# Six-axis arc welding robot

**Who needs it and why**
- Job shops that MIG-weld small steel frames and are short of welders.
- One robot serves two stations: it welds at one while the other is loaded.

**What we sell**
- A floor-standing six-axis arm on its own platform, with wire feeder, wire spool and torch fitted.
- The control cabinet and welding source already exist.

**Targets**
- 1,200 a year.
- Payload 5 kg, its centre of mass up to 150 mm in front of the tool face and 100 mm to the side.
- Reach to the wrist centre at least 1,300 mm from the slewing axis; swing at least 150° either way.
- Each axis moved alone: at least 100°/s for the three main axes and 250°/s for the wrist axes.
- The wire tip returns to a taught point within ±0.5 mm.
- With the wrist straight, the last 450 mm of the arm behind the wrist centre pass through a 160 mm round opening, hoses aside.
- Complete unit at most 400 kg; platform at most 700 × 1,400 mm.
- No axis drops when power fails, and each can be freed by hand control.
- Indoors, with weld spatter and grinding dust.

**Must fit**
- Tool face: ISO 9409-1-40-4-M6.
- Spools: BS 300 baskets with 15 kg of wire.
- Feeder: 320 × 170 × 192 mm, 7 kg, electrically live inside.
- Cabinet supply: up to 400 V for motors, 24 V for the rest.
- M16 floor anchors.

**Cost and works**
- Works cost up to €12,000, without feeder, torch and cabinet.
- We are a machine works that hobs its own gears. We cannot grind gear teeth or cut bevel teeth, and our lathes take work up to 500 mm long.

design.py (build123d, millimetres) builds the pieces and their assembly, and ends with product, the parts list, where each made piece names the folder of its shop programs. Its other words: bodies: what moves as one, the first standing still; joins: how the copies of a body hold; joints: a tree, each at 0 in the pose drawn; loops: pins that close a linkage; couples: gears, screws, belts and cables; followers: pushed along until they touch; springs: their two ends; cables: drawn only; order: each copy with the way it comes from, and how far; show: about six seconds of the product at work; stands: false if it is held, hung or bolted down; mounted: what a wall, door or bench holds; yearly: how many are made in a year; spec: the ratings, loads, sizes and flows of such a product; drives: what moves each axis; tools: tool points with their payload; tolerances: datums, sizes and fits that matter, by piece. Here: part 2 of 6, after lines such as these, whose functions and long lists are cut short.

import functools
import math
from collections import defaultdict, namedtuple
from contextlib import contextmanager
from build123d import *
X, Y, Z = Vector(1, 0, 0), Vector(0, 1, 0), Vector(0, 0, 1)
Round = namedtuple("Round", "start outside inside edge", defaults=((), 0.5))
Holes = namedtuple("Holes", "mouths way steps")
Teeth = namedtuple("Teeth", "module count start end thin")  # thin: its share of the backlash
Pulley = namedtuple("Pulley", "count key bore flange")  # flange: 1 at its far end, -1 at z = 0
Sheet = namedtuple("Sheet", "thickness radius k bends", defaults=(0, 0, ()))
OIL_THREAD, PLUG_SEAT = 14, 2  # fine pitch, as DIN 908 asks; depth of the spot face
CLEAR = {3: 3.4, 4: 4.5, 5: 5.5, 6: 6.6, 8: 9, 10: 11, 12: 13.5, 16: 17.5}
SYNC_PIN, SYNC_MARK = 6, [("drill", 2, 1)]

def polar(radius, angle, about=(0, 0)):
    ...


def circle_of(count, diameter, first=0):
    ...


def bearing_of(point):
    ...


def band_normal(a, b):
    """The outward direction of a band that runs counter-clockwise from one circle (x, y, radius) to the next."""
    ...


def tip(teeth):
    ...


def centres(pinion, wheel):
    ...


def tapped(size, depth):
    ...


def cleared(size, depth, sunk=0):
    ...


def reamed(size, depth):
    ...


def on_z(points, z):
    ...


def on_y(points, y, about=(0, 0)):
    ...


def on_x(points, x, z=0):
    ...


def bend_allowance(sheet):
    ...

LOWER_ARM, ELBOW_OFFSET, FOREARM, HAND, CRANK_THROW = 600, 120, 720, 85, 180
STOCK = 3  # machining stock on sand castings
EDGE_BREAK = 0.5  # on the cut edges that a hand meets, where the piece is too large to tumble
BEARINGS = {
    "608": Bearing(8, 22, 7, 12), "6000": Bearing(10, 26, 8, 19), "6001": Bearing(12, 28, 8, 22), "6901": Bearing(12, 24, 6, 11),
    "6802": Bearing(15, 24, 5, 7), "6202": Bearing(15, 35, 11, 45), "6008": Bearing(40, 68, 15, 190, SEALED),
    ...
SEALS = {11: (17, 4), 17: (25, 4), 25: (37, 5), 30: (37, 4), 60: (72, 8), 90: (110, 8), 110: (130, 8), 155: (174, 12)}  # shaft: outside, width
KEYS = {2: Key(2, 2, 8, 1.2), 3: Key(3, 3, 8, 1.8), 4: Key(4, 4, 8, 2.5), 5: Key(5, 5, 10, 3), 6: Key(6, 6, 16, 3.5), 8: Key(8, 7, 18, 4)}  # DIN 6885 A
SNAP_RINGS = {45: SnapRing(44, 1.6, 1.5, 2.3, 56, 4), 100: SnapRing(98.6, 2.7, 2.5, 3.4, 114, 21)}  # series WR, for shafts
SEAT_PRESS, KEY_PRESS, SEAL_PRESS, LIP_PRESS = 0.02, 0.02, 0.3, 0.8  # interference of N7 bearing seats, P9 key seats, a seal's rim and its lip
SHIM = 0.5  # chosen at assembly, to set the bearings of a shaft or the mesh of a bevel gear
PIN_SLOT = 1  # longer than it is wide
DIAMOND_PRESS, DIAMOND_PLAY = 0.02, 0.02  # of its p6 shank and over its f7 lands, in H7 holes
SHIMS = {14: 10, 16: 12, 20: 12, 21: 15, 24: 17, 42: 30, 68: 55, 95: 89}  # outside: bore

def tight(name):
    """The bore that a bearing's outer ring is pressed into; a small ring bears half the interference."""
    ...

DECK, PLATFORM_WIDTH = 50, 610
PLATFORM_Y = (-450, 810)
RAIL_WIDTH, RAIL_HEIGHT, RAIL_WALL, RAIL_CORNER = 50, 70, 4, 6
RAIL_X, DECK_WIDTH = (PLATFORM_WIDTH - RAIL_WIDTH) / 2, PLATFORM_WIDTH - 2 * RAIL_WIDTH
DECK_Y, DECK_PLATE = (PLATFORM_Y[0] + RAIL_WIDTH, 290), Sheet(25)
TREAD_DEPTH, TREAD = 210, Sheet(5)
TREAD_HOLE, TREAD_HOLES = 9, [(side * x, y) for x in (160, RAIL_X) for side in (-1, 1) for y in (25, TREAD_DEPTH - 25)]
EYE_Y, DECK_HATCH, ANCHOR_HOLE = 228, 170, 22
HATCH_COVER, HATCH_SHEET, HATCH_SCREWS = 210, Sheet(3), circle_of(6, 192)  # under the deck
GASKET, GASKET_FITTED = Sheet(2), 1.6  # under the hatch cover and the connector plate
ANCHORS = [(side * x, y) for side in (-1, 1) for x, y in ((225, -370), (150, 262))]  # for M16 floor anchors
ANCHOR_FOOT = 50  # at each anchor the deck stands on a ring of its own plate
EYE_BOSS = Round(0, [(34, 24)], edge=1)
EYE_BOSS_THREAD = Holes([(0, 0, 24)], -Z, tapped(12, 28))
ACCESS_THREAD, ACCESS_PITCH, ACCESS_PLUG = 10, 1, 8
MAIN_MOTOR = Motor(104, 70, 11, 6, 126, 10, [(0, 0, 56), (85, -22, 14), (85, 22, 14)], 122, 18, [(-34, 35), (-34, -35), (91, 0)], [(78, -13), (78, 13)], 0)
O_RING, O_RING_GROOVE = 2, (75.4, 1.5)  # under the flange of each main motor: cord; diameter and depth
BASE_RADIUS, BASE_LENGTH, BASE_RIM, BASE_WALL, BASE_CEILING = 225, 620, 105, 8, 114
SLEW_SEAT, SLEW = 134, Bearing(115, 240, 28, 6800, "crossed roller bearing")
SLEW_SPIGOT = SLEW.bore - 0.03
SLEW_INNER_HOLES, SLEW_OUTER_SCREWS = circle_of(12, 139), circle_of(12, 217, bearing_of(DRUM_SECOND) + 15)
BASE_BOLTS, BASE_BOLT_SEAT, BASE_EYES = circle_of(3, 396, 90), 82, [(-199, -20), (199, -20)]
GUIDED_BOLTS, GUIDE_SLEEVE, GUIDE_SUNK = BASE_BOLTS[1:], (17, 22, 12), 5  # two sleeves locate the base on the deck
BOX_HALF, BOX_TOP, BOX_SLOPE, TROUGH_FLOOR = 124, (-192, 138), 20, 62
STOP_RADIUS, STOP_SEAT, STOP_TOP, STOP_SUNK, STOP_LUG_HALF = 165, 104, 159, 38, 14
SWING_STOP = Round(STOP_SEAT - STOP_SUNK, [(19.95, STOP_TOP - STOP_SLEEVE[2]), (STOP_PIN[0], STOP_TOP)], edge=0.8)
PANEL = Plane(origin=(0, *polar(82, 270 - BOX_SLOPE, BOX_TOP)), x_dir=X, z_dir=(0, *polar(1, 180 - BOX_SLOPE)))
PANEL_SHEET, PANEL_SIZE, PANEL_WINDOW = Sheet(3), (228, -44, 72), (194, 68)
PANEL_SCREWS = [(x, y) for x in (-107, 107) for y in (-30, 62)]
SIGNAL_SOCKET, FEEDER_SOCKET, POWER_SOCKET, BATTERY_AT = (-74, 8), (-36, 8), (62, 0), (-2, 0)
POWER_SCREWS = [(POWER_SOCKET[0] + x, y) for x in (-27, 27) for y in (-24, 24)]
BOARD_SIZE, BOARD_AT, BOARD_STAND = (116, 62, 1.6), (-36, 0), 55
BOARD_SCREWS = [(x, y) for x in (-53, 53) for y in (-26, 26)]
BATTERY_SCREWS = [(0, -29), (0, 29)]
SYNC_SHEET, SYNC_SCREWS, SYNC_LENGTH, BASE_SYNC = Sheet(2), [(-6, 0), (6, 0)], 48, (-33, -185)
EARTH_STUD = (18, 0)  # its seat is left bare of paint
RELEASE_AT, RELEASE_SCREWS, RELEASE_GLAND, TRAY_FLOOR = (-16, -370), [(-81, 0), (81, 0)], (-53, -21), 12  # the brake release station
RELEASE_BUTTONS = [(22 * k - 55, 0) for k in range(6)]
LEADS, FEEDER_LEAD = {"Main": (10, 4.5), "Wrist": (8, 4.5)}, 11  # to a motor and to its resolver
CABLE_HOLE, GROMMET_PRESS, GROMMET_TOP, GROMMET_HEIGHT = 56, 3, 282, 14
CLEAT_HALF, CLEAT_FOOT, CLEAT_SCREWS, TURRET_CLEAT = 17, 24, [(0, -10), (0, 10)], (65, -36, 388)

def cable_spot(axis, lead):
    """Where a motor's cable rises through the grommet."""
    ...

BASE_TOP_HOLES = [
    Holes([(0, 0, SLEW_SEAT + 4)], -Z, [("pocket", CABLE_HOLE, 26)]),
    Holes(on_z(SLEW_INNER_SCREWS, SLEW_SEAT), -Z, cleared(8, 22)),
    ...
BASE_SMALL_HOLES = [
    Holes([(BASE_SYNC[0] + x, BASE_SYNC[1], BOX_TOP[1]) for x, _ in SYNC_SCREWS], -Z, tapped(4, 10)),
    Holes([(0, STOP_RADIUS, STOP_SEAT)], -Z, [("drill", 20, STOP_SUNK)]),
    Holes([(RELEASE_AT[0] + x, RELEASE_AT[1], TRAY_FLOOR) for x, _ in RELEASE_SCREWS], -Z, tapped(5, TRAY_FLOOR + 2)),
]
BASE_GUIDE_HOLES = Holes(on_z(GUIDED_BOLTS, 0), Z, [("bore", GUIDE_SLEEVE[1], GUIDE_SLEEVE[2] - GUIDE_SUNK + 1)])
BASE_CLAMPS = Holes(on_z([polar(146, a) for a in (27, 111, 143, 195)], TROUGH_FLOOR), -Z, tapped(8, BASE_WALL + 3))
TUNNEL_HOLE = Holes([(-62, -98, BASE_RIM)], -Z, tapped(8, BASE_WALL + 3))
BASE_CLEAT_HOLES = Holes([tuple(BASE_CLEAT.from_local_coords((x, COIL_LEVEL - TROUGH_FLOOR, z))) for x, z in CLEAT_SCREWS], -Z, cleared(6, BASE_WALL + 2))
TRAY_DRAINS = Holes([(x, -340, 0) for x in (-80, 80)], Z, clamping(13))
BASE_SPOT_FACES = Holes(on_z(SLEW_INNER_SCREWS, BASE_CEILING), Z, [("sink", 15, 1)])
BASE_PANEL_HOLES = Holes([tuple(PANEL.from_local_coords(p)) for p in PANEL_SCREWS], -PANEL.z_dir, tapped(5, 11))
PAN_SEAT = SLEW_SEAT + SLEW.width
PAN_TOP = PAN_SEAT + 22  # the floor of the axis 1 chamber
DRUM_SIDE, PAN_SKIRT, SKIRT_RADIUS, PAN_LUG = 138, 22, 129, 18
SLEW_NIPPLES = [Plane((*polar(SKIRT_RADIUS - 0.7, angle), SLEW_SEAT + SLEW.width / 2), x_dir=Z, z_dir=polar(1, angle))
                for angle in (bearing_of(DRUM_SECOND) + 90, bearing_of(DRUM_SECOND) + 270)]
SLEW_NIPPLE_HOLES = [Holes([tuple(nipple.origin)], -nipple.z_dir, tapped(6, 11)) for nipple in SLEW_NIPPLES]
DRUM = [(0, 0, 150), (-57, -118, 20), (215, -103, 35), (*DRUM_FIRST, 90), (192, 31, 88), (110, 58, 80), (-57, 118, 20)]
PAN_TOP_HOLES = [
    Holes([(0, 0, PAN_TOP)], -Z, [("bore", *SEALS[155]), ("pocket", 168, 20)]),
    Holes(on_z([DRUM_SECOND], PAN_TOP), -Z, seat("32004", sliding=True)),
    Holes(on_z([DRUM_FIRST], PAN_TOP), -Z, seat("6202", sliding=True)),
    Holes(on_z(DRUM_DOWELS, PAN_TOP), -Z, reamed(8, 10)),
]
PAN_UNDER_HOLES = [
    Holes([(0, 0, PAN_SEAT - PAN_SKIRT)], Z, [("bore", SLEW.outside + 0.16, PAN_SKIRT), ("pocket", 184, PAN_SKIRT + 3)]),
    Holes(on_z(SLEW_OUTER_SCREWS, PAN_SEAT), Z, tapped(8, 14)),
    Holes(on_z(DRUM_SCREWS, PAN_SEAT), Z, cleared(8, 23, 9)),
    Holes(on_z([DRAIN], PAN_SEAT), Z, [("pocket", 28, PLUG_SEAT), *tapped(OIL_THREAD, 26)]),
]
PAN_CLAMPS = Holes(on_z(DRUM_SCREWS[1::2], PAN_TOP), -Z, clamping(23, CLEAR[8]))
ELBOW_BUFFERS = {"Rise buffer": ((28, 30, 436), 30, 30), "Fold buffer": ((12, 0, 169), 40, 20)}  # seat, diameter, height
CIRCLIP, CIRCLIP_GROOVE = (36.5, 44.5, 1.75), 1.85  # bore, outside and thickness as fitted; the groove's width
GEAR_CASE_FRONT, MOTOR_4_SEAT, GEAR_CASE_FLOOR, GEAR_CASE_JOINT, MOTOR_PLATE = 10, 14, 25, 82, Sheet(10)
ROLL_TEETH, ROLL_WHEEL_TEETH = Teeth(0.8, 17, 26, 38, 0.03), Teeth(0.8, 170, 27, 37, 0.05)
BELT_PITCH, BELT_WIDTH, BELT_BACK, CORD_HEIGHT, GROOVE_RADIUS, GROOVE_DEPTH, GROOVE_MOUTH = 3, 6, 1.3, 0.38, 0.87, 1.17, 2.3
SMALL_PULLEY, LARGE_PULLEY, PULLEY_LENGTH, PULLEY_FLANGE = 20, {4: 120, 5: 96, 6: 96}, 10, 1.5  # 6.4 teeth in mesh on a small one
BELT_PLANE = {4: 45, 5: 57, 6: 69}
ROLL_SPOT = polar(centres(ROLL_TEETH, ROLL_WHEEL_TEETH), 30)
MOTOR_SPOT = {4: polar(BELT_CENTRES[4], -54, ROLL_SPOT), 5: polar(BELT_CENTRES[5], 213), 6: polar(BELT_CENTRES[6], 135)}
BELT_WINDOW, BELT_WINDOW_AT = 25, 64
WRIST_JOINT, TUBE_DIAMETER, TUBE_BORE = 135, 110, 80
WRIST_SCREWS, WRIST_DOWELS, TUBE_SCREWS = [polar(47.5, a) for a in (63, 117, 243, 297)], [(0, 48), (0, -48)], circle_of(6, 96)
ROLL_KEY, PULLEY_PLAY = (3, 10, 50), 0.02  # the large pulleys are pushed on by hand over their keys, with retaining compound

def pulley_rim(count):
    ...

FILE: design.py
TILT_SHAFT = Round(116 - FOREARM, [(15, BELT_PLANE[5] + 10)], [(11, BELT_PLANE[5] + 10)], 0)
# A sintered bush on the floor of the tilt shaft's socket, shut in by the tilt pinion, steadies the twist shaft beside its pinion
TILT_SOCKET_DEPTH, TWIST_BUSH = 18, (8.03, 12.03, 6)  # the bush's bore as fitted, its outside and its length
TILT_SHAFT_SOCKET = Holes([(0, 0, TILT_SHAFT.start)], Z, reamed(12, TILT_SOCKET_DEPTH))
TWIST_SHAFT = Round(79 - FOREARM, [(8, GEAR_CASE_JOINT + 7)], edge=0)
# Both long shafts slide in their bearings; spacers leave each 0.4 of end play.
TILT_SPACER, PULLEY_SPACER = (Round(0, [(17.6, length)], [(15.1, length)], 0.4) for length in (20.8, 12.8))
TWIST_SPACER = Round(0, [(11.5, 2.8)], [(8.1, 2.8)], 0.4)
TILT_SHAFT_KEYS, TWIST_SHAFT_KEYS = [(2, 15, BELT_PLANE[5] + 5)], [(2, 8, 95 - FOREARM), (2, 8, BELT_PLANE[6] + 5)]
TILT_PULLEY, TWIST_PULLEY = (Pulley(LARGE_PULLEY[5], seated, seated[1] + PULLEY_PLAY, -1) for seated in (TILT_SHAFT_KEYS[0], TWIST_SHAFT_KEYS[1]))

# ---------------------------------------------------------------- wrist: x from its centre toward the elbow
CHEEK_RADIUS, CHEEK_INNER, CHEEK_FACE, CHEEK_ROOM, WRIST_FLOOR = 48, 28, 52, 39.5, 86
WRIST_SIDE = [(44, 0), (47, 45), (56, 100), (56, WRIST_JOINT)]  # radius, x
SPUR_TEETH, SPUR_WHEEL_TEETH = Teeth(0.8, 20, 0, 12, 0.02), Teeth(0.8, 50, 0, 10, 0.02)
BEVEL_OFFSET = centres(SPUR_TEETH, SPUR_WHEEL_TEETH)
BEVEL_PINION, BEVEL_WHEEL, MITRE, BEVEL_THIN = 15, 75, 21, 0.005  # a shim behind each wheel and each mitre gear sets the lapped pair to this play
BEVEL_FACE, MITRE_MODULE, MITRE_FACE = 8.5, 1.5, 7.5
BEVEL_LIMITS = {5: (20, 28), 6: (8, 10)}  # rated and peak N m: the controller limits the current to what these teeth bear
ROLL_RATIO = LARGE_PULLEY[4] / SMALL_PULLEY * ROLL_WHEEL_TEETH.count / ROLL_TEETH.count
WRIST_RATIO = LARGE_PULLEY[5] / SMALL_PULLEY * SPUR_WHEEL_TEETH.count / SPUR_TEETH.count * BEVEL_WHEEL / BEVEL_PINION
TILT_PINION = Round(0, [(tip(SPUR_TEETH), 12), (12.04, 23.5)], [(9, 23.5)], 0.3)
TWIST_PINION = Round(0, [(tip(SPUR_TEETH), 12)], [(7.98, 12)], 0.3)
SPUR_WHEEL = Round(0, [(tip(SPUR_WHEEL_TEETH), 10), (18, 25)], [(9.98, 25)], 0.3)
BEVEL_BEARINGS, BEVEL_SHANK, BEVEL_KEY = (45, 78), (10.005, 115), (3, 10, 102.5)  # a bevel pinion is one piece with its shank
BEVEL_SPACER = Round(BEVEL_BEARINGS[0] + BEARINGS["6000"].width, [(13.5, BEVEL_BEARINGS[1])], [(10.1, BEVEL_BEARINGS[1])], 0.3)
BEARING_KEEPERS = [(side * BEVEL_OFFSET, way * 16.7) for side in (-1, 1) for way in (-1, 1)]
WRIST_SCREW_SEAT, WRIST_COVER_SCREWS = 82, circle_of(3, 86)
WRIST_REAR_HOLES = [
    Holes(on_x([(-BEVEL_OFFSET, 0), (BEVEL_OFFSET, 0)], WRIST_FLOOR), -X,
          [("bore", BEARINGS["6000"].outside, WRIST_FLOOR - BEVEL_BEARINGS[0]), ("sink", 19, 57.4)]),
    Holes([(WRIST_FLOOR, 0, 0)], -X, [("bore", tight("608"), 7), ("sink", 19, 9)]),
    Holes(on_x(WRIST_DOWELS, WRIST_JOINT), -X, reamed(6, 7)),
    Holes(on_x(WRIST_SCREWS, WRIST_JOINT), -X, cleared(6, 55)),
]
KEEPER_THREADS = Holes(on_x(BEARING_KEEPERS, WRIST_FLOOR), -X, tapped(5, 10))
WRIST_FRONT_HOLES = Holes(on_x(WRIST_SCREWS, 20), X, [("sink", 11, WRIST_SCREW_SEAT - 20)])
GREASE_HOLES = [Holes([(66, -52, 0)], Y, [("sink", 14, 4), *tapped(8, 15)]), Holes([(61, -35.5, -44)], Z, [("sink", 15, 19), *tapped(8, 37)])]
CHEEK_MARK = Holes([(-CHEEK_RADIUS, CHEEK_INNER + 3, 0)], X, SYNC_MARK)


def cheek_holes(side):
    return [
        Holes([(0, side * (CHEEK_FACE + 1), 0)], Y * -side, [("pocket", 2 * CHEEK_RADIUS + 4, 1), ("bore", 2 * CHEEK_ROOM + 1, 4)]),
        Holes([(0, side * 36.5, 0)], Y * -side, [("bore", tight("61807"), 7), ("pocket", 43, 9)]),
        Holes(on_y(WRIST_COVER_SCREWS, side * CHEEK_FACE), Y * -side, tapped(3, 7)),
    ]


WRIST_COVER = Round(50, [(79.94, CHEEK_FACE), (94, 55), (78, 72, 57)])
WRIST_COVER_HOLES = Holes(on_z(WRIST_COVER_SCREWS, 55), -Z, [("countersink", 6.8, 1.7), ("drill", 3.4, 4)])
WRIST_COVER_NIPPLE = Holes([(0, 0, 57)], -Z, tapped(6, 10))
TILT_BARREL, TILT_HALF, TILT_NOSE, TILT_LENGTH, TILT_BACK = 26, 27, 25, 74, 22
TILT_BACK_HOLES = Holes([(TILT_BACK, 0, 0)], -X, [("bore", BEARINGS["7202"].outside, TILT_BACK + 31)])
TILT_FRONT_HOLES = Holes([(-TILT_LENGTH, 0, 0)], X, [("bore", tight("71904"), 16)])
TILT_CROSS_HOLES = Holes([(0, -TILT_HALF, 0)], Y, [("bore", 34.96, 2 * TILT_HALF + 2)])
TILT_MARKS = Holes([(x, TILT_NOSE, 0) for x in (-CHEEK_RADIUS - 3, 3 - TILT_LENGTH)], -Y, SYNC_MARK)
# Each trunnion is pressed home until its collar clamps its bearing and its spacer against the tilt body.
DRIVE_TRUNNION = Round(18, [(35.01, 36.5), (38.5, 38.5), (17.03, 49.5)], edge=0.3)
# The hollow one is 0.03 tight, which closes its bore by 0.018: the seat of the 6001 is ground that much over, and ends as a push fit.
HOLLOW_TRUNNION = Round(20, [(34.99, TILT_HALF), (35.01, 36.5), (38.5, 38.5)], [(28.02, 28), (tight("6901"), 37), (21, 38.5)], 0.3)
# To change a shim, a bevel wheel is pulled by its two threads, against the end of its shaft. Under the wheels, the trunnions have threads
# to draw them by; two 1 mm strips between tilt body and cheek then keep the pull off the bearings.
WHEEL_PULLING_THREADS = Holes(on_z(circle_of(2, 44, 90), 15), -Z, [("tap", 5, 4)])
DRIVE_PULLING_THREAD = Holes([(0, 0, DRIVE_TRUNNION.outside[-1][1])], -Z, tapped(6, 14))
HOLLOW_PULLING_THREADS = Holes(on_z(circle_of(3, 29.5), HOLLOW_TRUNNION.outside[-1][1]), -Z, tapped(2.5, 6))
TRUNNION_SPACER = Round(TILT_HALF, [(42.4, 28.8), (38.5, 29.5)], [(35.1, 29.5)], 0)
CROSS_SHAFT = Round(9, [(12.02, 20), (12.005, 28), (15, 31), (12.005, 38.5), (10.02, 49)], edge=0.3)
TRUNNION_KEY, CROSS_SHAFT_KEYS, FLANGE_KEY = (5, 17, 44), [(4, 12, 14.5), (3, 10, 44)], (4, 12, 14.5)
# Tool flange to ISO 9409-1-40-4-M6. Its screw clamps the mitre gear and the rear bearing against a shoulder,
# through a shim that is chosen for 100 N of preload.
TOOL_FLANGE = Round(9.2, [(12.02, 20.5), (15.005, 31 + SHIM), (19.6, 57), (20.005, 67), (25, 76), (50, HAND)], [(0, 81), (25, HAND)], 0.4)
FLANGE_MARK = Holes([(25, 0, 79)], -X, SYNC_MARK)
FLANGE_SCREWS, FLANGE_DOWEL = circle_of(4, 40, 45), (0, -20)
FLANGE_HOLES = [Holes(on_z(FLANGE_SCREWS, HAND), -Z, tapped(6, 11)), Holes(on_z([FLANGE_DOWEL], HAND), -Z, reamed(6, 10))]
FLANGE_END_THREAD = Holes([(0, 0, TOOL_FLANGE.start)], Z, tapped(5, 11))

# ---------------------------------------------------------------- welding equipment
# The adapter insulates the torch: no metal of the sensor comes within 5 mm of the flange, its screws or its dowel.
ADAPTER_FACE, SENSOR_PILOT, SENSOR_DOWEL = HAND + 20, (20, 3), polar(30, 20)  # pilots and dowels locate each joint up to the torch
TORCH_ADAPTER = Round(HAND - 3, [(24.95, HAND), (72, ADAPTER_FACE)])
SENSOR_SCREWS, SENSOR_FRONT, SENSOR_NOSE = circle_of(4, 60), 152, 168
ADAPTER_HOLES = [
    Holes(on_z(FLANGE_SCREWS, ADAPTER_FACE), -Z, [("sink", 13, 14.1), *cleared(6, 21)]),
    Holes(on_z(SENSOR_SCREWS, ADAPTER_FACE), -Z, tapped(4, 13)),
    Holes(on_z([FLANGE_DOWEL], ADAPTER_FACE), -Z, reamed(6, 21)),
    Holes(on_z([SENSOR_DOWEL], ADAPTER_FACE), -Z, reamed(6, 7)),
    Holes([(0, 0, ADAPTER_FACE)], -Z, [("bore", SENSOR_PILOT[0], SENSOR_PILOT[1] + 0.5)]),
]
TORCH_OFFSET, TORCH_NECK_ANGLE, TORCH_TIP = 120, 36, (-505, 0, 0)
TORCH_AT = (-50, 0)  # the origin of the torch's own points, from the wrist centre: its tail ends just in front of that centre
MOUNT_HALF, MOUNT_FOOT_SCREWS, MOUNT_TORCH_SCREWS = 10, (-19, -7), [(-210, 59), (-218, 79)]
MOUNT_FOOT_DOWELS, MOUNT_TORCH_DOWELS = (4, 20), [(-205, 46), (-223, 91)]
MOUNT_SIDE = [(-SENSOR_NOSE, -27, 0), (-SENSOR_NOSE, 26, 0), (-174, 26, 5), (-240, 42, 12), (-260, 98, 6), (-288, 98, 6), (-270, 48, 14), (-278, 10, 16),
              (-184, 4, 6), (-184, -27, 3)]
MOUNT_HOLES = [
    Holes(on_y(MOUNT_TORCH_SCREWS, -MOUNT_HALF, TORCH_AT), Y, cleared(6, 21, 7)),
    Holes(on_y(MOUNT_TORCH_DOWELS, -MOUNT_HALF, TORCH_AT), Y, reamed(6, 21)),
    Holes([(-SENSOR_NOSE, 0, z) for z in MOUNT_FOOT_SCREWS], -X, cleared(6, 17)),
    Holes([(-SENSOR_NOSE, 0, z) for z in MOUNT_FOOT_DOWELS], -X, reamed(6, 7)),
]
FEEDER_X, FEEDER_Y, FEEDER_Z, WIRE_LINE = (100, 420), (-118, 52), (218, 410), (-28, 304)
FEEDER_FLOOR, DRIVE_SCREWS, VALVE_AT, VALVE_SCREWS = 12, [(x, WIRE_LINE[0] + 14) for x in (170, 250)], (370, -50), [(0, -14), (0, 14)]
PLUG_GUARD = 76  # the control plug and the current plug, with their kink guards
HOSE_TAIL = Plane((0, 0, 40), x_dir=X, z_dir=Z.rotate(Axis.X, -12))
FEEDER_STRUTS, FEEDER_SCREW_Y, BAR_WIDTH = (112, 282), (-70, 29), 26
# The feeder's drive is live. It stands on an insulating foot, in which its screws end blind; pads and bushes insulate the case from the arm
DRIVE_FOOT, PAD_THICKNESS, PAD_Y = 18, 3, (-92, 45)
BUSH_HOLE, BUSH_COLLAR, BRACKET_TOP = 9, (16, 2), FEEDER_Z[0] - PAD_THICKNESS
PAD_HOLES = Holes([(0, y, PAD_THICKNESS / 2) for y in FEEDER_SCREW_Y], -Z, [("drill", BUSH_HOLE, PAD_THICKNESS + 1)])
FEEDER_BRACKET = Sheet(6, 8, 0.43)
FEEDER_BRACKET = FEEDER_BRACKET._replace(bends=(BRACKET_TOP - FEEDER_BRACKET.thickness - FEEDER_BRACKET.radius - ELBOW_OFFSET,))
STAY = Sheet(4, 4, 0.38)
STAY = STAY._replace(bends=(BRACKET_TOP - FEEDER_BRACKET.thickness - STAY.thickness - STAY.radius - ELBOW_OFFSET,))
SPOOL_AT, SPOOL_RADIUS, SPOOL_WIDTH, SPOOL_WIRE, SPOOL_CORE = (28, 88), 150, 96, 4.5, 90
SPOOL_BRACKET = Sheet(6, 8, 0.43, (222,))
SPOOL_SEAT = 18  # from the bracket's face
SPOOL_AXLE = Round(0, [(30, 10), (19.9, 118.6)])
SPOOL_AXLE_THREADS = [Holes([(0, 0, 0)], Z, tapped(10, 18)), Holes([(0, 0, 118.6)], -Z, tapped(8, 18))]
SPOOL_HUB = Round(10, [(90, SPOOL_SEAT), (50, 113), (45, 116), (48, 130)], [(20.1, 118), (30, 130)], 0.8)  # for a BS 300 basket, ISO 544: bore 50.5 to 53
SPOOL_NUT = Round(SPOOL_SEAT + SPOOL_WIDTH, [(60, 132), (60, 50, 138)], [(48, 130.5), (45.8, 134), (18, 138)], 0)
SPOOL_THREAD, SPOOL_NUT_THREAD = (48, 116, 130, 2), (48, 114, 130.5, 2)
LINER_SHEET, LINER_COUPLING = Sheet(4), (127, 376)
LINER, COUPLING_BORE, COUPLING_ENDS = 11, 24, (-22, 46)  # the liner's diameter; the height of the coupling's bore and its two ends
# An insulating post on the spool bracket clamps the liner's mouth, in line with the wire as it leaves the spool
POST_AT, WIRE_LEVEL, WIRE_RADIUS = (84, -147), 77, SPOOL_CORE + 5  # from the spool's axle
WIRE_LEAVES = bearing_of(POST_AT) - math.degrees(math.acos(WIRE_RADIUS / math.hypot(*POST_AT)))
LINER_POST = Round(0, [(29, WIRE_LEVEL + 17)], edge=1)
POST_THREADS = [Holes([(0, 0, 0)], Z, tapped(8, 22)), Holes([(0, 0, WIRE_LEVEL + 17)], -Z, tapped(6, 14))]
POST_HOLE = Holes([(14.5, 0, WIRE_LEVEL)], -X, [("drill", LINER, 30)])


# ================================================================ sketches and features
def rounded(corners, plane=Plane.XY):
    """A polygon of (x, y, corner radius)."""
    with BuildSketch(plane) as sketch:
        with BuildLine():
            Polyline([c[:2] for c in corners], close=True)
        make_face()
        for x, y, radius in corners:
            if radius:
                fillet(sketch.vertices().sort_by_distance((x, y, 0))[0], radius)
    return sketch.sketch


def wrapped(circles, grow=0, plane=Plane.XY):
    """The outline that a band takes round circles (x, y, radius), given counter-clockwise."""
    pairs = list(zip(circles, circles[1:] + circles[:1]))
    normals = [band_normal(a, b) for a, b in pairs]
    with BuildSketch(plane) as sketch:
        with BuildLine():
            for k, (a, b) in enumerate(pairs):
                sweep = (normals[k] - normals[k - 1]) % 360
                ThreePointArc([polar(a[2] + grow, normals[k - 1] + sweep * part, a) for part in (0, 0.5, 1)])
                Line(polar(a[2] + grow, normals[k], a), polar(b[2] + grow, normals[k], b))
        make_face()
    return sketch.sketch


def drafted(sketch, way, height, angle=1.5, edge=0):
    """A sketch drawn up along way with draft, its far edge rounded."""
    with BuildPart() as part:
        extrude(sketch, height, dir=way)
        walls = [face for face in part.faces() if abs(face.normal_at().dot(way)) < 0.1]
        draft(walls, Plane(sketch.face().center(), z_dir=way), angle)
        if edge:
            fillet(part.faces().sort_by(Axis((0, 0, 0), way))[-1].edges(), edge)
    return part.part


def boss(diameter, foot, way, height, angle=0, edge=0, mode=Mode.ADD):
    """A round boss that stands on foot, with draft and a rounded top edge."""
    plane, top = Plane(foot, z_dir=way), diameter / 2 - height * math.tan(math.radians(angle))
    solid = Solid.make_cone(diameter / 2, top, height, plane) if angle else Solid.make_cylinder(diameter / 2, height, plane)
    add(solid.fillet(edge, [solid.edges().sort_by(Axis(foot, way))[-1]]) if edge else solid, mode=mode)


def block(xs, ys, zs, edge=0, mode=Mode.ADD):
    """A block between limits, its edges rounded."""
    solid = Solid.make_box(*(abs(b - a) for a, b in (xs, ys, zs)), Plane((min(xs), min(ys), min(zs))))
    add(solid.fillet(edge, solid.edges()) if edge else solid, mode=mode)


def blend(part, radius):
    """Rounds the inside corners of a casting."""
    sides, corners = defaultdict(list), []
    for face in part.faces():
        for edge in face.edges():
            sides[edge].append(face.normal_at(edge @ 0.5))
    for edge, normals in sides.items():
        if normals[0].dot(normals[-1]) < 0.9 and part.part.solid().is_inside(edge @ 0.5 + (normals[0] - normals[-1]).normalized() * 0.2):
            corners.append(edge)
    fillet(corners, radius)


def chamber(outline, way, depth, bosses, diameter, angle=1.5, edge=4):
    """The room of a gear case behind its outline, round the bosses of its screws."""
    with BuildPart() as part:
        add(drafted(outline, way, depth, angle, edge))
        for foot in bosses:
            boss(diameter, Vector(foot) - way, way, depth + 2, -angle, mode=Mode.SUBTRACT)
    return part.part


def contours(shape, crest=None):
    """The outside and the inside of a turned shape as (radius, z), with lead-in chamfers; crest is the chamfer on the largest diameter, if it differs."""
    def chain(steps):
        points, z = [], shape.start
        for *diameters, end in steps:
            points += [(diameters[0] / 2, z), (diameters[-1] / 2, end)]
            z = end
        return [Vector(p) for k, p in enumerate(points) if p not in points[:k]]

    def chamfered(points, before, after, hand):
        out = []
        for a, b, c in zip([before] + points, points, points[1:] + [after]):
            come, go = b - a, c - b
            size = min(shape.edge if crest is None or b.X < max(p.X for p in outside) else crest, 0.45 * come.length, 0.45 * go.length)
            if b.X and size > 0.15 and hand * come.normalized().cross(go.normalized()).Z > 0.9:
                out += [b - come.normalized() * size, b + go.normalized() * size]
            else:
                out.append(b)
        return [(round(p.X, 4), round(p.Y, 4)) for p in out]

    outside, inside = chain(shape.outside), chain(shape.inside or [(0, shape.outside[-1][-1])])
    return chamfered(outside, inside[0], inside[-1], 1), chamfered(inside, outside[0], outside[-1], -1)


def section(shape, crest=None):
    """Half the section of a turned shape, to revolve about z."""
    outside, inside = contours(shape, crest)
    with BuildSketch(Plane.XZ) as sketch:
        Polygon(*outside, *reversed(inside), align=None)
    return sketch.sketch


def turned(shape, plane=Plane.XY, mode=Mode.ADD):
    revolve(plane.location * section(shape), Axis(plane.origin, plane.z_dir), mode=mode)


def lead_ins(holes):
    """The chamfered mouths of bored and reamed steps, as (diameter, depth of the mouth, size)."""
    found, above = [], (None, math.inf, 0)
    for step in holes.steps:
        if step[0] in ("bore", "ream") and above[1] - step[1] > 5.5 and step[1] >= 8:
            found.append((step[1], above[2], 0.5))
        above = step
    return found


def drill(*groups, chamfers=True):
    """Cuts groups of holes; a drilled one ends in the drill's point."""
    tools = []
    for holes in groups:
        points, top = [(0, -1)], -1
        mouths = {diameter: (depth, size) for diameter, depth, size in lead_ins(holes) if chamfers}
        for kind, diameter, depth in holes.steps:
            radius = diameter / 2
            if diameter in mouths:
                level, size = mouths[diameter]
                points += [(radius + size, top), (radius + size, level), (radius, level + size), (radius, depth)]
            elif kind == "countersink":
                points += [(radius, top), (radius, 0), (radius - depth, depth)]
            else:
                points += [(radius, top), (radius, depth)]
            top = depth + 0.3 * (diameter - holes.steps[-1][1]) * (kind == "drill")
        points.append((0, top + 0.3 * diameter * (kind == "drill")))
        points = [(round(r, 4), 0, round(z, 4)) for r, z in points]
        tool = Solid.revolve(Face(Wire.make_polygon(list(dict.fromkeys(points)))), 360, Axis.Z)
        tools += [Plane(mouth, z_dir=holes.way).location * tool for mouth in holes.mouths]
    add(tools, mode=Mode.SUBTRACT)


def half_tooth(module, count, radius, thin):
    """Half the angle that a 20 degree involute tooth spans at a radius."""
    pressure = math.radians(20)
    roll = math.acos(min(1, module * count / 2 * math.cos(pressure) / radius))
    return math.degrees((math.pi / 2 - thin / module) / count + math.tan(pressure) - pressure - math.tan(roll) + roll)


def hob(teeth):
    """Cuts involute teeth into a blank; one tooth stands on +x."""
    module, count = teeth[:2]
    pitch = module * count / 2
    root, top = pitch - 1.25 * module, pitch + 1.1 * module
    foot = max(root, pitch * math.cos(math.radians(20)))
    arcs, edges = [(foot, pitch), (pitch, top)] if foot > root else [(foot, top)], []
    for k in range(count):
        middle = 360 * k / count

        def at(radius, side, ahead=0):
            return polar(radius, middle + ahead + side * half_tooth(module, count, radius, teeth.thin))

        for side in (-1, 1):
            edges += [Edge.make_three_point_arc(at(low, side), at(0.55 * low + 0.45 * high, side), at(high, side)) for low, high in arcs]
            if foot > root:
                edges.append(Edge.make_line(at(root, side), at(foot, side)))
        edges += [Edge.make_line(at(top, -1), at(top, 1)), Edge.make_line(at(root, 1), at(root, -1, 360 / count))]
    gaps = Face(Wire.make_circle(top + 1), [Wire(edges)])
    extrude(Pos(0, 0, teeth.start) * gaps, teeth.end - teeth.start, dir=Z, mode=Mode.SUBTRACT, clean=False)


def key_seat(size, diameter, middle):
    """The pocket for a parallel key, on the +x side of a shaft."""
    key = KEYS[size]
    with BuildSketch(Plane((diameter / 2 - key.sunk, 0, middle), x_dir=Z, z_dir=X)) as sketch:
        SlotOverall(key.length, key.width - KEY_PRESS)
    extrude(sketch.sketch, key.sunk + 1, mode=Mode.SUBTRACT)


def keyway_top(size, diameter):
    return diameter / 2 + KEYS[size].height - KEYS[size].sunk + 0.2


def keyway(size, diameter):
    """The keyway through a hub, on its +x side."""
    block((0, keyway_top(size, diameter)), (-size / 2, size / 2), (-100, 100), mode=Mode.SUBTRACT)


def pin_slot(holes):
    """Draws the first of two dowel holes out to a slot, along the line between them."""
    (_, width, depth), (mouth, other) = holes.steps[0], map(Vector, holes.mouths)
    with BuildSketch(Plane(mouth, x_dir=other - mouth, z_dir=holes.way)) as sketch:
        SlotCenterToCenter(PIN_SLOT, width)
    extrude(sketch.sketch, depth, mode=Mode.SUBTRACT)


def hex_socket(across, z, depth):
    with BuildSketch(Plane.XY.offset(z)) as sketch:
        RegularPolygon(across / 2, 6, major_radius=False)
    extrude(sketch.sketch, -depth, mode=Mode.SUBTRACT)


def pierced(outline, *holes):
    """A blank with groups of round holes, (diameter, places)."""
    with BuildSketch() as sketch:
        add(outline)
        for diameter, places in holes:
            with Locations(list(places)):
                Circle(diameter / 2, mode=Mode.SUBTRACT)
    return sketch.sketch


def oblong(xs, ys, radius, plane=Plane.XY):
    return rounded([(xs[0], ys[0], radius), (xs[1], ys[0], radius), (xs[1], ys[1], radius), (xs[0], ys[1], radius)], plane)


def folded(blank, sheet):
    """A blank in its thickness, folded up square at each bend, which starts at that y."""
    with BuildPart() as part:
        extrude(blank, sheet.thickness, dir=Z)
        for y in reversed(sheet.bends):
            line, length = Axis((0, y, sheet.thickness + sheet.radius), X), bend_allowance(sheet)
            flange = split(part.part, Plane((0, y + length, 0), z_dir=Y), mode=Mode.PRIVATE)
            split(bisect_by=Plane((0, y, 0), z_dir=-Y))
            revolve(part.faces().filter_by(Axis.Y).group_by(Axis.Y)[-1], line, 90)
            add((Pos(0, -length, 0) * flange).rotate(line, 90))
    return part.part


def side_plane(y, origin=(0, 0)):
    """A sketch plane at y, its sketch drawn in x and z."""
    return Plane((origin[0], y, origin[1]), x_dir=X, z_dir=-Y)


# ================================================================ standard parts
def make_cap_screw(size, length):
    head, key = {3: (5.5, 2.5), 4: (7, 3), 5: (8.5, 4), 6: (10, 5), 8: (13, 6), 10: (16, 8), 12: (18, 10), 16: (24, 14)}[size]
    with BuildPart() as part:
        turned(Round(-length, [(size, 0), (head, size)], edge=0.4))
        hex_socket(key, size, 0.55 * size)
    return part.part

def make_button_screw(size, length):
    head, key = {3: (5.7, 2), 4: (7.6, 2.5), 5: (9.5, 3), 6: (10.5, 4), 10: (17.5, 6)}[size]
    with BuildPart() as part:
        turned(Round(-length, [(size, 0), (head, 0.08 * size), (head, 0.8 * size, 0.55 * size)], edge=0))
        hex_socket(key, 0.55 * size, 0.4 * size)
    return part.part


def make_sealing_screw(size, length):
    """A pan head, ISO 14583; the O-ring that is captive under it is left out"""
    with BuildPart() as part:
        turned(Round(-length, [(size, 0)], edge=0))
        boss(2 * size, (0, 0, 0), Z, 0.75 * size, edge=0.4 * size)
        hex_socket(0.7 * size, 0.75 * size, 0.4 * size)
    return part.part


def make_countersunk_screw(size, length):
    with BuildPart() as part:
        turned(Round(-length, [(size, -0.62 * size), (size, 2.24 * size, 0)], edge=0))
        hex_socket(2 * size / 3, 0, 0.4 * size)
    return part.part


def make_nut(size, across, height):
    with BuildPart() as part:
        with BuildSketch():
            RegularPolygon(across / 2, 6, major_radius=False)
            Circle(size / 2, mode=Mode.SUBTRACT)
        extrude(amount=height)
    return part.part


def make_prevailing_nut():
    """ISO 7040 M10, with its nylon ring."""
    with BuildPart() as part:
        add(make_nut(10, 16, 8.4))
        turned(Round(8.4, [(15, 12.8, 11.4)], [(10, 11.4)], 0))
    return part.part


def make_ring(bore, outside, height, edge=0.3):
    """Washers, dowels and sealing caps."""
    with BuildPart() as part:
        turned(Round(0, [(outside, height)], [(bore, height)], edge))
    return part.part


def make_diamond_pin(diameter, length):
    """Half of it is a round shank; the other half is relieved to two lands, a quarter of its diameter wide, which face along y."""
    half, waist, apex = length / 2, 0.4 * diameter, 0.7 * diameter
    with BuildPart() as part:
        turned(Round(0, [(diameter + DIAMOND_PRESS, half), (diameter - DIAMOND_PLAY, length)], edge=diameter / 10))
        with BuildSketch(Plane.XY.offset(half)):
            Circle(diameter)
            Polygon((waist, 0), (0, apex), (-waist, 0), (0, -apex), mode=Mode.SUBTRACT)
        extrude(amount=half, mode=Mode.SUBTRACT)
    return part.part


def make_circlip():
    """For a bore, with its lugs turned outward, so that it clears the ball of a spherical bearing."""
    bore, outside, thickness = CIRCLIP
    with BuildPart() as part:
        add(make_ring(bore, outside, thickness, 0))
        block((0, outside), (-5, 5), (0, thickness), mode=Mode.SUBTRACT)
        drill(Holes(on_z([polar((bore + outside) / 4 - 0.5, angle) for angle in (-23, 23)], 0), Z, [("drill", 2, thickness)]))
    return part.part


def make_snap_ring(size):
    """For a shaft, as it sits in its groove."""
    clip = SNAP_RINGS[size]
    with BuildPart() as part:
        add(make_ring(clip.groove, clip.groove + 2 * clip.width, clip.thickness, 0))
        block((0, size), (-clip.width, clip.width), (0, clip.thickness), mode=Mode.SUBTRACT)
    return part.part


def make_key(size):
    with BuildPart() as part:
        with BuildSketch(Plane((0, 0, 0), x_dir=Z, z_dir=X)):
            SlotOverall(KEYS[size].length, size)
        extrude(amount=KEYS[size].height)
    return part.part


# A bearing is drawn as its two rings, the balls or rollers as a ridge in the outer one
def raceway(bearing, play=0):
    race, middle, ridge = bearing.bore + 0.32 * (bearing.outside - bearing.bore) + play, bearing.width / 2, bearing.width / 10
    return [(race, middle - ridge), (race, race - 2 * ridge, middle), (race - 2 * ridge, race, middle + ridge), (race, bearing.width)]


def make_inner_ring(name):
    bearing = BEARINGS[name]
    with BuildPart() as part:
        turned(Round(0, raceway(bearing), [(bearing.bore, bearing.width)], 0.3))
    return part.part


def make_outer_ring(name):
    bearing = BEARINGS[name]
    (*track, (race, _)), end = raceway(bearing, 0.1), bearing.width - bearing.inset
    with BuildPart() as part:
        turned(Round(bearing.inset, [(bearing.outside, end)], [*track, (race, end)], 0.3))
    return part.part


def make_shim(outside):
    return make_ring(SHIMS[outside] + 0.1, outside - 0.2, SHIM, 0)


def make_seal(shaft):
    """A radial lip seal, DIN 3760 A."""
    inner, outer, width = (shaft - LIP_PRESS) / 2, (SEALS[shaft][0] + SEAL_PRESS) / 2, SEALS[shaft][1]
    wall = min(2, width / 4)
    with BuildPart() as part:
        with BuildSketch(Plane.XZ):
            Polygon((inner + 0.9, 0), (outer, 0), (outer, width), (outer - wall, width), (outer - wall, wall), (inner + wall + 0.5, wall),
                    (inner + wall + 0.5, width - 1), (inner, width - 1), (inner, width - 2), align=None)
        revolve(axis=Axis.Z)
    return part.part


def make_motor_o_ring():
    with BuildPart() as part:
        Torus((MAIN_MOTOR.pilot + O_RING) / 2, O_RING / 2)
    return part.part


def make_harness_grommet():
    with BuildPart() as part:
        with BuildSketch():
            Circle((SEALS[60][0] + GROMMET_PRESS) / 2)
            Circle(FEEDER_LEAD / 2, mode=Mode.SUBTRACT)
            for axis in range(1, 7):
                for lead, diameter in enumerate(LEADS["Main" if axis < 4 else "Wrist"]):
                    with Locations(cable_spot(axis, lead)):
                        Circle(diameter / 2, mode=Mode.SUBTRACT)
        extrude(amount=GROMMET_HEIGHT)
    return part.part


def cleat_threads(cleat):
    return Holes(on_y(CLEAT_SCREWS, -cleat.foot), Y, [("tap", cleat.screw, 9.5)])


def make_cleat(cleat):
    with BuildPart() as part:
        block((-cleat.half, cleat.half), (-cleat.foot, cleat.half), (-CLEAT_HALF, CLEAT_HALF), 2)
        Cylinder(cleat.bore / 2, 2 * CLEAT_HALF, mode=Mode.SUBTRACT)
        drill(cleat_threads(cleat))
    return part.part


def make_gland():
    with BuildPart() as part:
        add(make_nut(6.5, 15, 3.5))
        turned(Round(-8, [(12, 5.5), (16.7, 16), (16.7, 12, 22)], [(6.5, 22)], 0))
    return part.part


def make_slew_inner_ring():
    with BuildPart() as part:
        turned(Round(0, [(172, 8), (172, 184, 14), (184, 172, 20), (172, SLEW.width)], [(SLEW.bore, SLEW.width)]))
        drill(Holes(on_z(SLEW_INNER_HOLES, 0), Z, cleared(8, 29)))
    return part.part


def make_slew_outer_ring():
    with BuildPart() as part:
        turned(Round(0, [(SLEW.outside, SLEW.width)], [(172.1, 8), (172.1, 184.1, 14), (184.1, 172.1, 20), (172.1, SLEW.width)]))
        drill(Holes(on_z(SLEW_OUTER_SCREWS, 0), Z, cleared(8, 29, 9)),
              *(Holes([tuple(nipple.origin - Z * SLEW_SEAT)], -nipple.z_dir, [("drill", 3, 40)]) for nipple in SLEW_NIPPLES))
    return part.part


def make_lock_nut():
    with BuildPart() as part:
        turned(Round(0, [(26, 32, 1.5), (32, 6)], [(20, 6)]))
        with PolarLocations(16, 4):
            Box(4, 4, 14, mode=Mode.SUBTRACT)
    return part.part


def make_eye_bolt(size, length, collar, ring):
    """DIN 580."""
    with BuildPart() as part:
        turned(Round(-length, [(size, 0), (collar, 0.25 * size), (collar, 0.6 * collar, 0.8 * size)]))
        with Locations(Plane.XZ.shift_origin((0, 0, ring + 0.65 * size))):
            Torus(ring, size / 2)
    return part.part


def make_oil_plug():
    with BuildPart() as part:
        turned(Round(-12, [(OIL_THREAD, 0), (19, 3)]))
        hex_socket(6, 3, 7)
    return part.part


def make_breather():
    with BuildPart() as part:
        add(make_nut(4, 17, 6))
        turned(Round(-10, [(OIL_THREAD, 0), (10, 8), (16, 14)], [(4, 11), (0, 14)]))
        boss(1.5, (-8, 0, 7), X, 16, mode=Mode.SUBTRACT)
    return part.part


def make_grease_nipple():
    with BuildPart() as part:
        turned(Round(-5, [(6, 0), (8, 1.5)], [(2, 0), (2, 5, 1.5)], 0.3))
    return part.part


def make_cone_nipple():
    with BuildPart() as part:
        add(make_nut(2, 7, 3))
        turned(Round(-5.5, [(6, 0), (5, 4, 6), (4, 6.5, 7.5), (6.5, 4, 10)], [(2, 10)], 0))
    return part.part


def make_grease_plug():
    with BuildPart() as part:
        turned(Round(-6, [(8, 0)]))
        hex_socket(4, 0, 3)
    return part.part


def make_access_plug():
    """The taper of its thread is left out"""
    with BuildPart() as part:
        turned(Round(-ACCESS_PLUG, [(ACCESS_THREAD, 0)]))
        hex_socket(5, 0, 4)
    return part.part


def make_window_plug():
    with BuildPart() as part:
        turned(Round(-7, [(BELT_WINDOW + 1, 0), (BELT_WINDOW + 5, 2)], [(BELT_WINDOW - 6, 0), (0, 2)]))
    return part.part


def make_buffer(name):
    with BuildPart() as part:
        turned(Round(-12, [(8, 0), ELBOW_BUFFERS[name][1:]], edge=1))
    return part.part


def make_bevel_gear(module, count, mate, face, hub, key=None, holes=None):
    """A straight bevel gear with its apex at the origin and a tooth on +x. hub: the section from the back of the rim round to the bore's front."""
    cone = math.atan2(count, mate)
    distance, virtual = module * math.hypot(count, mate) / 2, count / math.cos(cone)
    along, up, small = Vector(math.sin(cone), 0, math.cos(cone)), Vector(math.cos(cone), 0, -math.sin(cone)), 1 - face / distance
    back = module * virtual / 2
    flank = [polar(back + h * module, half_tooth(module, virtual, back + h * module, BEVEL_THIN)) for h in (-1.4, -0.45, 0.25, 0.95)]
    heel = [along * distance + up * (u - back) + Y * v for u, v in flank + [(u, -v) for u, v in reversed(flank)]]
    root = along * distance - up * 1.25 * module
    with BuildPart() as part:
        with BuildSketch(Plane.XZ):
            Polygon((root.X * small * 0.995, root.Z * small * 0.995), (root.X * 1.005, root.Z * 1.005), *hub, align=None)
        revolve(axis=Axis.Z)
        if key:
            keyway(*key)
        if holes:
            drill(holes)
        with PolarLocations(0, count):
            add(Solid.make_loft([Wire.make_polygon([p * f for p in heel]) for f in (1, small)], ruled=True), clean=False)
    return part.part


# The bevel pairs are bought cut and lapped, as no machine here generates bevel teeth
def make_bevel_pinion():
    radius, end = BEVEL_SHANK[0] / 2, BEVEL_SHANK[1]
    shank = [(6.5, BEVEL_BEARINGS[0]), (radius, BEVEL_BEARINGS[0]), (radius, end - 0.4), (radius - 0.4, end), (0, end), (0, 29.2)]
    with BuildPart() as part:
        add(make_bevel_gear(1, BEVEL_PINION, BEVEL_WHEEL, BEVEL_FACE, shank), clean=False)
        key_seat(*BEVEL_KEY)
    return part.part


def make_bevel_wheel(seated):
    size, bore, _ = seated
    hub = [(37, 15), (16, 15), (16, 21), (bore / 2, 21), (bore / 2, 11), (28, 11)]
    return make_bevel_gear(1, BEVEL_WHEEL, BEVEL_PINION, BEVEL_FACE, hub, (size, bore), WHEEL_PULLING_THREADS)


def make_mitre_gear():
    return make_bevel_gear(MITRE_MODULE, MITRE, MITRE, MITRE_FACE, [(12, 19.5), (6, 19.5), (6, 9), (8.3, 9)], FLANGE_KEY[:2])


# The belts are drawn without their teeth
def make_belt(axis):
    big = ROLL_SPOT if axis == 4 else (0, 0)
    pulleys = [(*big, pulley_rim(LARGE_PULLEY[axis]) / 2), (*MOTOR_SPOT[axis], pulley_rim(SMALL_PULLEY) / 2)]
    with BuildPart() as part:
        with BuildSketch():
            add(wrapped(pulleys, BELT_BACK))
            add(wrapped(pulleys), mode=Mode.SUBTRACT)
        extrude(amount=BELT_WIDTH / 2, both=True)
    return part.part


# ================================================================ platform
def box_tube(length):
    with BuildPart() as part:
        with BuildSketch(Plane.YZ):
            RectangleRounded(RAIL_WIDTH, RAIL_HEIGHT, RAIL_CORNER)
            RectangleRounded(RAIL_WIDTH - 2 * RAIL_WALL, RAIL_HEIGHT - 2 * RAIL_WALL, RAIL_CORNER - RAIL_WALL, mode=Mode.SUBTRACT)
        extrude(amount=length / 2, both=True)
    return part.part


def make_rail():
    with BuildPart() as part:
        add(box_tube(PLATFORM_Y[1] - PLATFORM_Y[0]))
        chamfer(part.faces().filter_by(Axis.X).edges(), EDGE_BREAK)
    return part.part


def make_cross_beam():
    return box_tube(DECK_WIDTH)


DECK_HOLES = [Holes(on_z(BASE_BOLTS, DECK_PLATE.thickness), -Z, tapped(16, 30)),
              Holes(on_z(GUIDED_BOLTS, DECK_PLATE.thickness), -Z, [("ream", GUIDE_SLEEVE[1], GUIDE_SUNK), ("drill", GUIDE_SLEEVE[1] - 0.5, GUIDE_SUNK + 0.1)]),
              Holes(on_z(HATCH_SCREWS, 0), Z, tapped(5, 11)),
              Holes(on_z(ANCHORS, DECK_PLATE.thickness), -Z, [("countersink", ANCHOR_HOLE + 2 * EDGE_BREAK, EDGE_BREAK), ("drill", ANCHOR_HOLE, 26)])]


def deck_blank():
    return pierced(oblong((-DECK_WIDTH / 2, DECK_WIDTH / 2), DECK_Y, 5), (DECK_HATCH, [(0, 0)]), (ANCHOR_HOLE, ANCHORS))


def make_deck():
    with BuildPart() as part:
        block((-DECK_WIDTH, DECK_WIDTH), DECK_Y, (0, DECK_PLATE.thickness))
        chamfer(part.edges().filter_by(Axis.X).group_by(Axis.Y)[-1], EDGE_BREAK)  # the other three sides are welded
        extrude(deck_blank(), DECK_PLATE.thickness, dir=Z, mode=Mode.INTERSECT)
        drill(*DECK_HOLES)
    return part.part


def hatch_cover_blank():
    return pierced(Circle(HATCH_COVER / 2), (CLEAR[5], HATCH_SCREWS))


def make_hatch_cover():
    return folded(hatch_cover_blank(), HATCH_SHEET)


def hatch_gasket_blank():
    return pierced(hatch_cover_blank(), (DECK_HATCH + 4, [(0, 0)]))


def make_hatch_gasket():
    return folded(hatch_gasket_blank(), GASKET)


def anchor_foot_blank():
    return pierced(Circle(ANCHOR_FOOT / 2), (ANCHOR_HOLE, [(0, 0)]))


def make_anchor_foot():
    return folded(anchor_foot_blank(), DECK_PLATE)


def tread_blank():
    return pierced(oblong((-PLATFORM_WIDTH / 2 + 3, PLATFORM_WIDTH / 2 - 3), (0, TREAD_DEPTH), 4), (TREAD_HOLE, TREAD_HOLES))


def make_tread():
    with BuildPart() as part:
        extrude(tread_blank(), TREAD.thickness, dir=Z)
        under, top = part.faces().filter_by(Axis.Z).sort_by(Axis.Z)
        chamfer(top.edges() + under.outer_wire().edges(), EDGE_BREAK)
    return part.part


def make_eye_boss():
    with BuildPart() as part:
        turned(EYE_BOSS)
        drill(EYE_BOSS_THREAD)
    return part.part


# ================================================================ base
def base_skin():
    tail = BASE_RADIUS - BASE_LENGTH
    with BuildPart() as box:
        add(drafted(oblong((-BOX_HALF - 4, BOX_HALF + 4), (-260, -130), 8, Plane.XY.offset(-STOCK)), Z, BOX_TOP[1] + STOCK))
        add(drafted(oblong((10 - BOX_HALF, BOX_HALF - 10), (-178, -100), 8, Plane.XY.offset(BOX_TOP[1])), -Z, 50), mode=Mode.SUBTRACT)
        split(bisect_by=PANEL, keep=Keep.BOTTOM)
    with BuildPart() as tray:  # guards the plugs
        add(drafted(oblong((-BOX_HALF - 1, BOX_HALF + 1), (tail, -190), 24, Plane.XY.offset(-STOCK)), Z, 36, 2, 3))
        add(drafted(oblong((9 - BOX_HALF, BOX_HALF - 9), (tail - 30, -180), 8, Plane.XY.offset(34)), -Z, 34 - TRAY_FLOOR, 3, 4), mode=Mode.SUBTRACT)
    with BuildPart() as part:
        revolve(rounded([(0, -STOCK, 0), (BASE_RADIUS, -STOCK, 0), (BASE_RADIUS - 4, BASE_RIM, 7), (180, BASE_RIM, 5), (176, TROUGH_FLOOR, 10),
                         (108, TROUGH_FLOOR, 10), (104, 128, 8), (85, 128, 2), (84, SLEW_SEAT + 6, 0), (0, SLEW_SEAT + 6, 0)], Plane.XZ), Axis.Z)
        split(bisect_by=Plane((0, -188, 0), z_dir=Y))
        add([box.part, tray.part])
        add(drafted(oblong((-112, 112), (-186, -40), 20, Plane.XY.offset(50)), Z, BASE_RIM - 50, 2, 5))
        with PolarLocations(0, 5, 6, 210):
            add(drafted(oblong((90, 200), (-9, 9), 4, Plane.XY.offset(56)), Z, 45, 3, 1.5))
        boss(56, (0, STOP_RADIUS, 56), Z, STOP_SEAT - 56, 2, 2)  # for the stop pin
    return part.part


def base_core(print_depth=0):
    inner, roof = BASE_RADIUS - BASE_WALL, TROUGH_FLOOR - BASE_WALL
    with BuildPart() as tunnel:
        add(drafted(oblong((-101, 101), (-260, -48), 14, Plane.XY.offset(-STOCK)), Z, BASE_RIM - BASE_WALL + STOCK, 1, 5))
        split(bisect_by=PANEL.offset(-10), keep=Keep.BOTTOM)
        with BuildSketch(PANEL):
            RectangleRounded(*PANEL_WINDOW, 6)
        extrude(amount=-20)
    with BuildPart() as part:
        revolve(rounded([(0, -STOCK, 0), (inner - 8, -STOCK, 0), (inner - 8, 10, 3), (inner, 18, 3), (inner - 4, 97, 5), (188, 97, 5), (184, roof, 16),
                         (100, roof, 16), (96, BASE_CEILING, 6), (24, BASE_CEILING, 0), (23, SLEW_SEAT + 6, 0), (0, SLEW_SEAT + 6, 0)], Plane.XZ), Axis.Z)
        split(bisect_by=Plane((0, -180, 0), z_dir=Y))
        add(tunnel.part)
        for bolt in BASE_BOLTS:
            boss(46, (*bolt, 100), -Z, 100 + STOCK, mode=Mode.SUBTRACT)
        for eye in BASE_EYES:
            boss(36, (*eye, 100), -Z, 24, mode=Mode.SUBTRACT)
        if print_depth:
            boss(330, (0, 0, -STOCK), -Z, print_depth, 5)
    return part.part


def make_base():
    with BuildPart() as part:
        add(base_skin())
        add(base_core(), mode=Mode.SUBTRACT)
        split(bisect_by=Plane.XY)
        turned(Round(SLEW_SEAT, [(200, SLEW_SEAT + 10)], [(SLEW_SPIGOT, SLEW_SEAT + 4), (0, SLEW_SEAT + 10)], 0), mode=Mode.SUBTRACT)
        drill(*BASE_TOP_HOLES, *BASE_SMALL_HOLES, BASE_PANEL_HOLES, BASE_CLAMPS, TUNNEL_HOLE, BASE_CLEAT_HOLES, TRAY_DRAINS)
        drill(BASE_SPOT_FACES, BASE_GUIDE_HOLES)
    return part.part


def make_swing_stop_pin():
    return shaft(SWING_STOP)


def shifted(points, by):
    return [(x + by[0], y + by[1]) for x, y in points]


def connector_plate_blank():
    width, low, high = PANEL_SIZE
    with BuildSketch() as sketch:
        add(pierced(oblong((-width / 2, width / 2), (low, high), 6), (5.5, [*PANEL_SCREWS, EARTH_STUD]), (20.3, [SIGNAL_SOCKET]), (25.3, [FEEDER_SOCKET]),
                    (4.5, POWER_SCREWS), (12.3, [RELEASE_GLAND]), (3.4, shifted(BOARD_SCREWS, BOARD_AT) + shifted(BATTERY_SCREWS, BATTERY_AT))))
        with Locations(POWER_SOCKET):
            RectangleRounded(40, 50, 4, mode=Mode.SUBTRACT)
    return sketch.sketch


def make_connector_plate():
    return folded(connector_plate_blank(), PANEL_SHEET)


def connector_gasket_blank():
    width, low, high = PANEL_SIZE
    with BuildSketch() as sketch:
        add(pierced(oblong((-width / 2, width / 2), (low, high), 6), (CLEAR[5], PANEL_SCREWS)))
        RectangleRounded(*PANEL_WINDOW, 6, mode=Mode.SUBTRACT)
    return sketch.sketch


def make_connector_gasket():
    return folded(connector_gasket_blank(), GASKET)


POWER_THREADS = Holes(on_z(shifted(POWER_SCREWS, (-POWER_SOCKET[0], 0)), 0), Z, tapped(4, 9))
BATTERY_THREADS = Holes(on_z(BATTERY_SCREWS, 0), Z, tapped(3, 8))


def make_signal_connector():
    with BuildPart() as part:
        turned(Round(-14, [(20, 0), (28, 4), (23, 12), (30, 30), (26, 52), (26, 16, 62)], edge=1))
    return part.part


def make_feeder_connector():
    with BuildPart() as part:
        turned(Round(-14, [(25, 0), (32, 4), (27, 12), (33, 30), (28, 52), (28, 18, 62)], edge=1))
    return part.part


def make_power_connector():
    with BuildPart() as part:
        block((-33, 33), (-34, 34), (0, 12), 2)
        block((-24, 24), (-32, 32), (10, 78), 6)
        block((-18, 18), (-23, 23), (-14, 0))
        boss(30, (0, 0, 78), Z, 22, 6, 3)
        for side in (-1, 1):
            block((side * 24, side * 28), (-26, 26), (14, 40), 1.5)
        drill(POWER_THREADS)
    return part.part


def make_battery():
    with BuildPart() as part:
        block((-9, 9), (-33, 33), (0, 8), 1)
        boss(17, (0, -25, 14), Y, 50, edge=1)
        drill(BATTERY_THREADS)
    return part.part


def make_release_station():
    """A box with two lugs, a guard collar round each button, and a gland and a 24 V inlet on one long side."""
    with BuildPart() as part:
        block((-88, 88), (-10, 10), (0, 4), 1)
        block((-73, 73), (-18, 18), (0, 28), 3)
        for spot in RELEASE_BUTTONS:
            turned(Round(26, [(18, 33)], [(14, 33)]), Plane((*spot, 0)))
        for x, diameter in ((-55, 13), (55, 10)):
            boss(diameter, (x, 18, 15), Y, 10, edge=2)
        drill(Holes(on_z(RELEASE_SCREWS, 0), Z, cleared(5, 4)))
    return part.part


def make_measuring_board():
    with BuildPart() as part:
        with BuildSketch():
            Rectangle(*BOARD_SIZE[:2])
            with Locations(BOARD_SCREWS):
                Circle(1.6, mode=Mode.SUBTRACT)
        extrude(amount=BOARD_SIZE[2])
    return part.part


def sync_plate_blank():
    """The notch in its free edge is the zero mark."""
    notch = [(2, SYNC_LENGTH, 0), (0, SYNC_LENGTH - 4, 0), (-2, SYNC_LENGTH, 0)]
    return pierced(rounded([(-13, -7, 2), (13, -7, 2), (13, SYNC_LENGTH, 2), *notch, (-13, SYNC_LENGTH, 2)]), (4.5, SYNC_SCREWS))


def make_sync_plate():
    return folded(sync_plate_blank(), SYNC_SHEET)


# ================================================================ gear housing
def gear_pan_casting():
    with BuildPart() as part:
        add(drafted(wrapped(DRUM, plane=Plane.XY.offset(PAN_TOP + STOCK)), -Z, PAN_TOP + STOCK - PAN_SEAT, 6, 9))
        boss(2 * SKIRT_RADIUS, (0, 0, PAN_SEAT + 4), -Z, PAN_SKIRT + 4, 3, 2)
        lug = oblong((STOP_RADIUS - 20, STOP_RADIUS + 16), (-STOP_LUG_HALF, STOP_LUG_HALF), 5, Plane.XY.offset(PAN_SEAT))
        add(drafted(lug, -Z, PAN_LUG, 2, 2))
        boss(SLEW.outside - 2 * STOCK, (0, 0, PAN_SEAT - PAN_SKIRT), Z, PAN_SKIRT - STOCK, 4, mode=Mode.SUBTRACT)
        boss(164, (0, 0, PAN_SEAT - PAN_SKIRT), Z, 50, 2, mode=Mode.SUBTRACT)
        blend(part, 3)
    return part.part


def make_gear_pan():
    with BuildPart() as part:
        add(gear_pan_casting())
        split(bisect_by=Plane.XY.offset(PAN_TOP), keep=Keep.BOTTOM)
        drill(*PAN_TOP_HOLES, PAN_CLAMPS)
        drill(*PAN_UNDER_HOLES)
        drill(*SLEW_NIPPLE_HOLES)
    return part.part
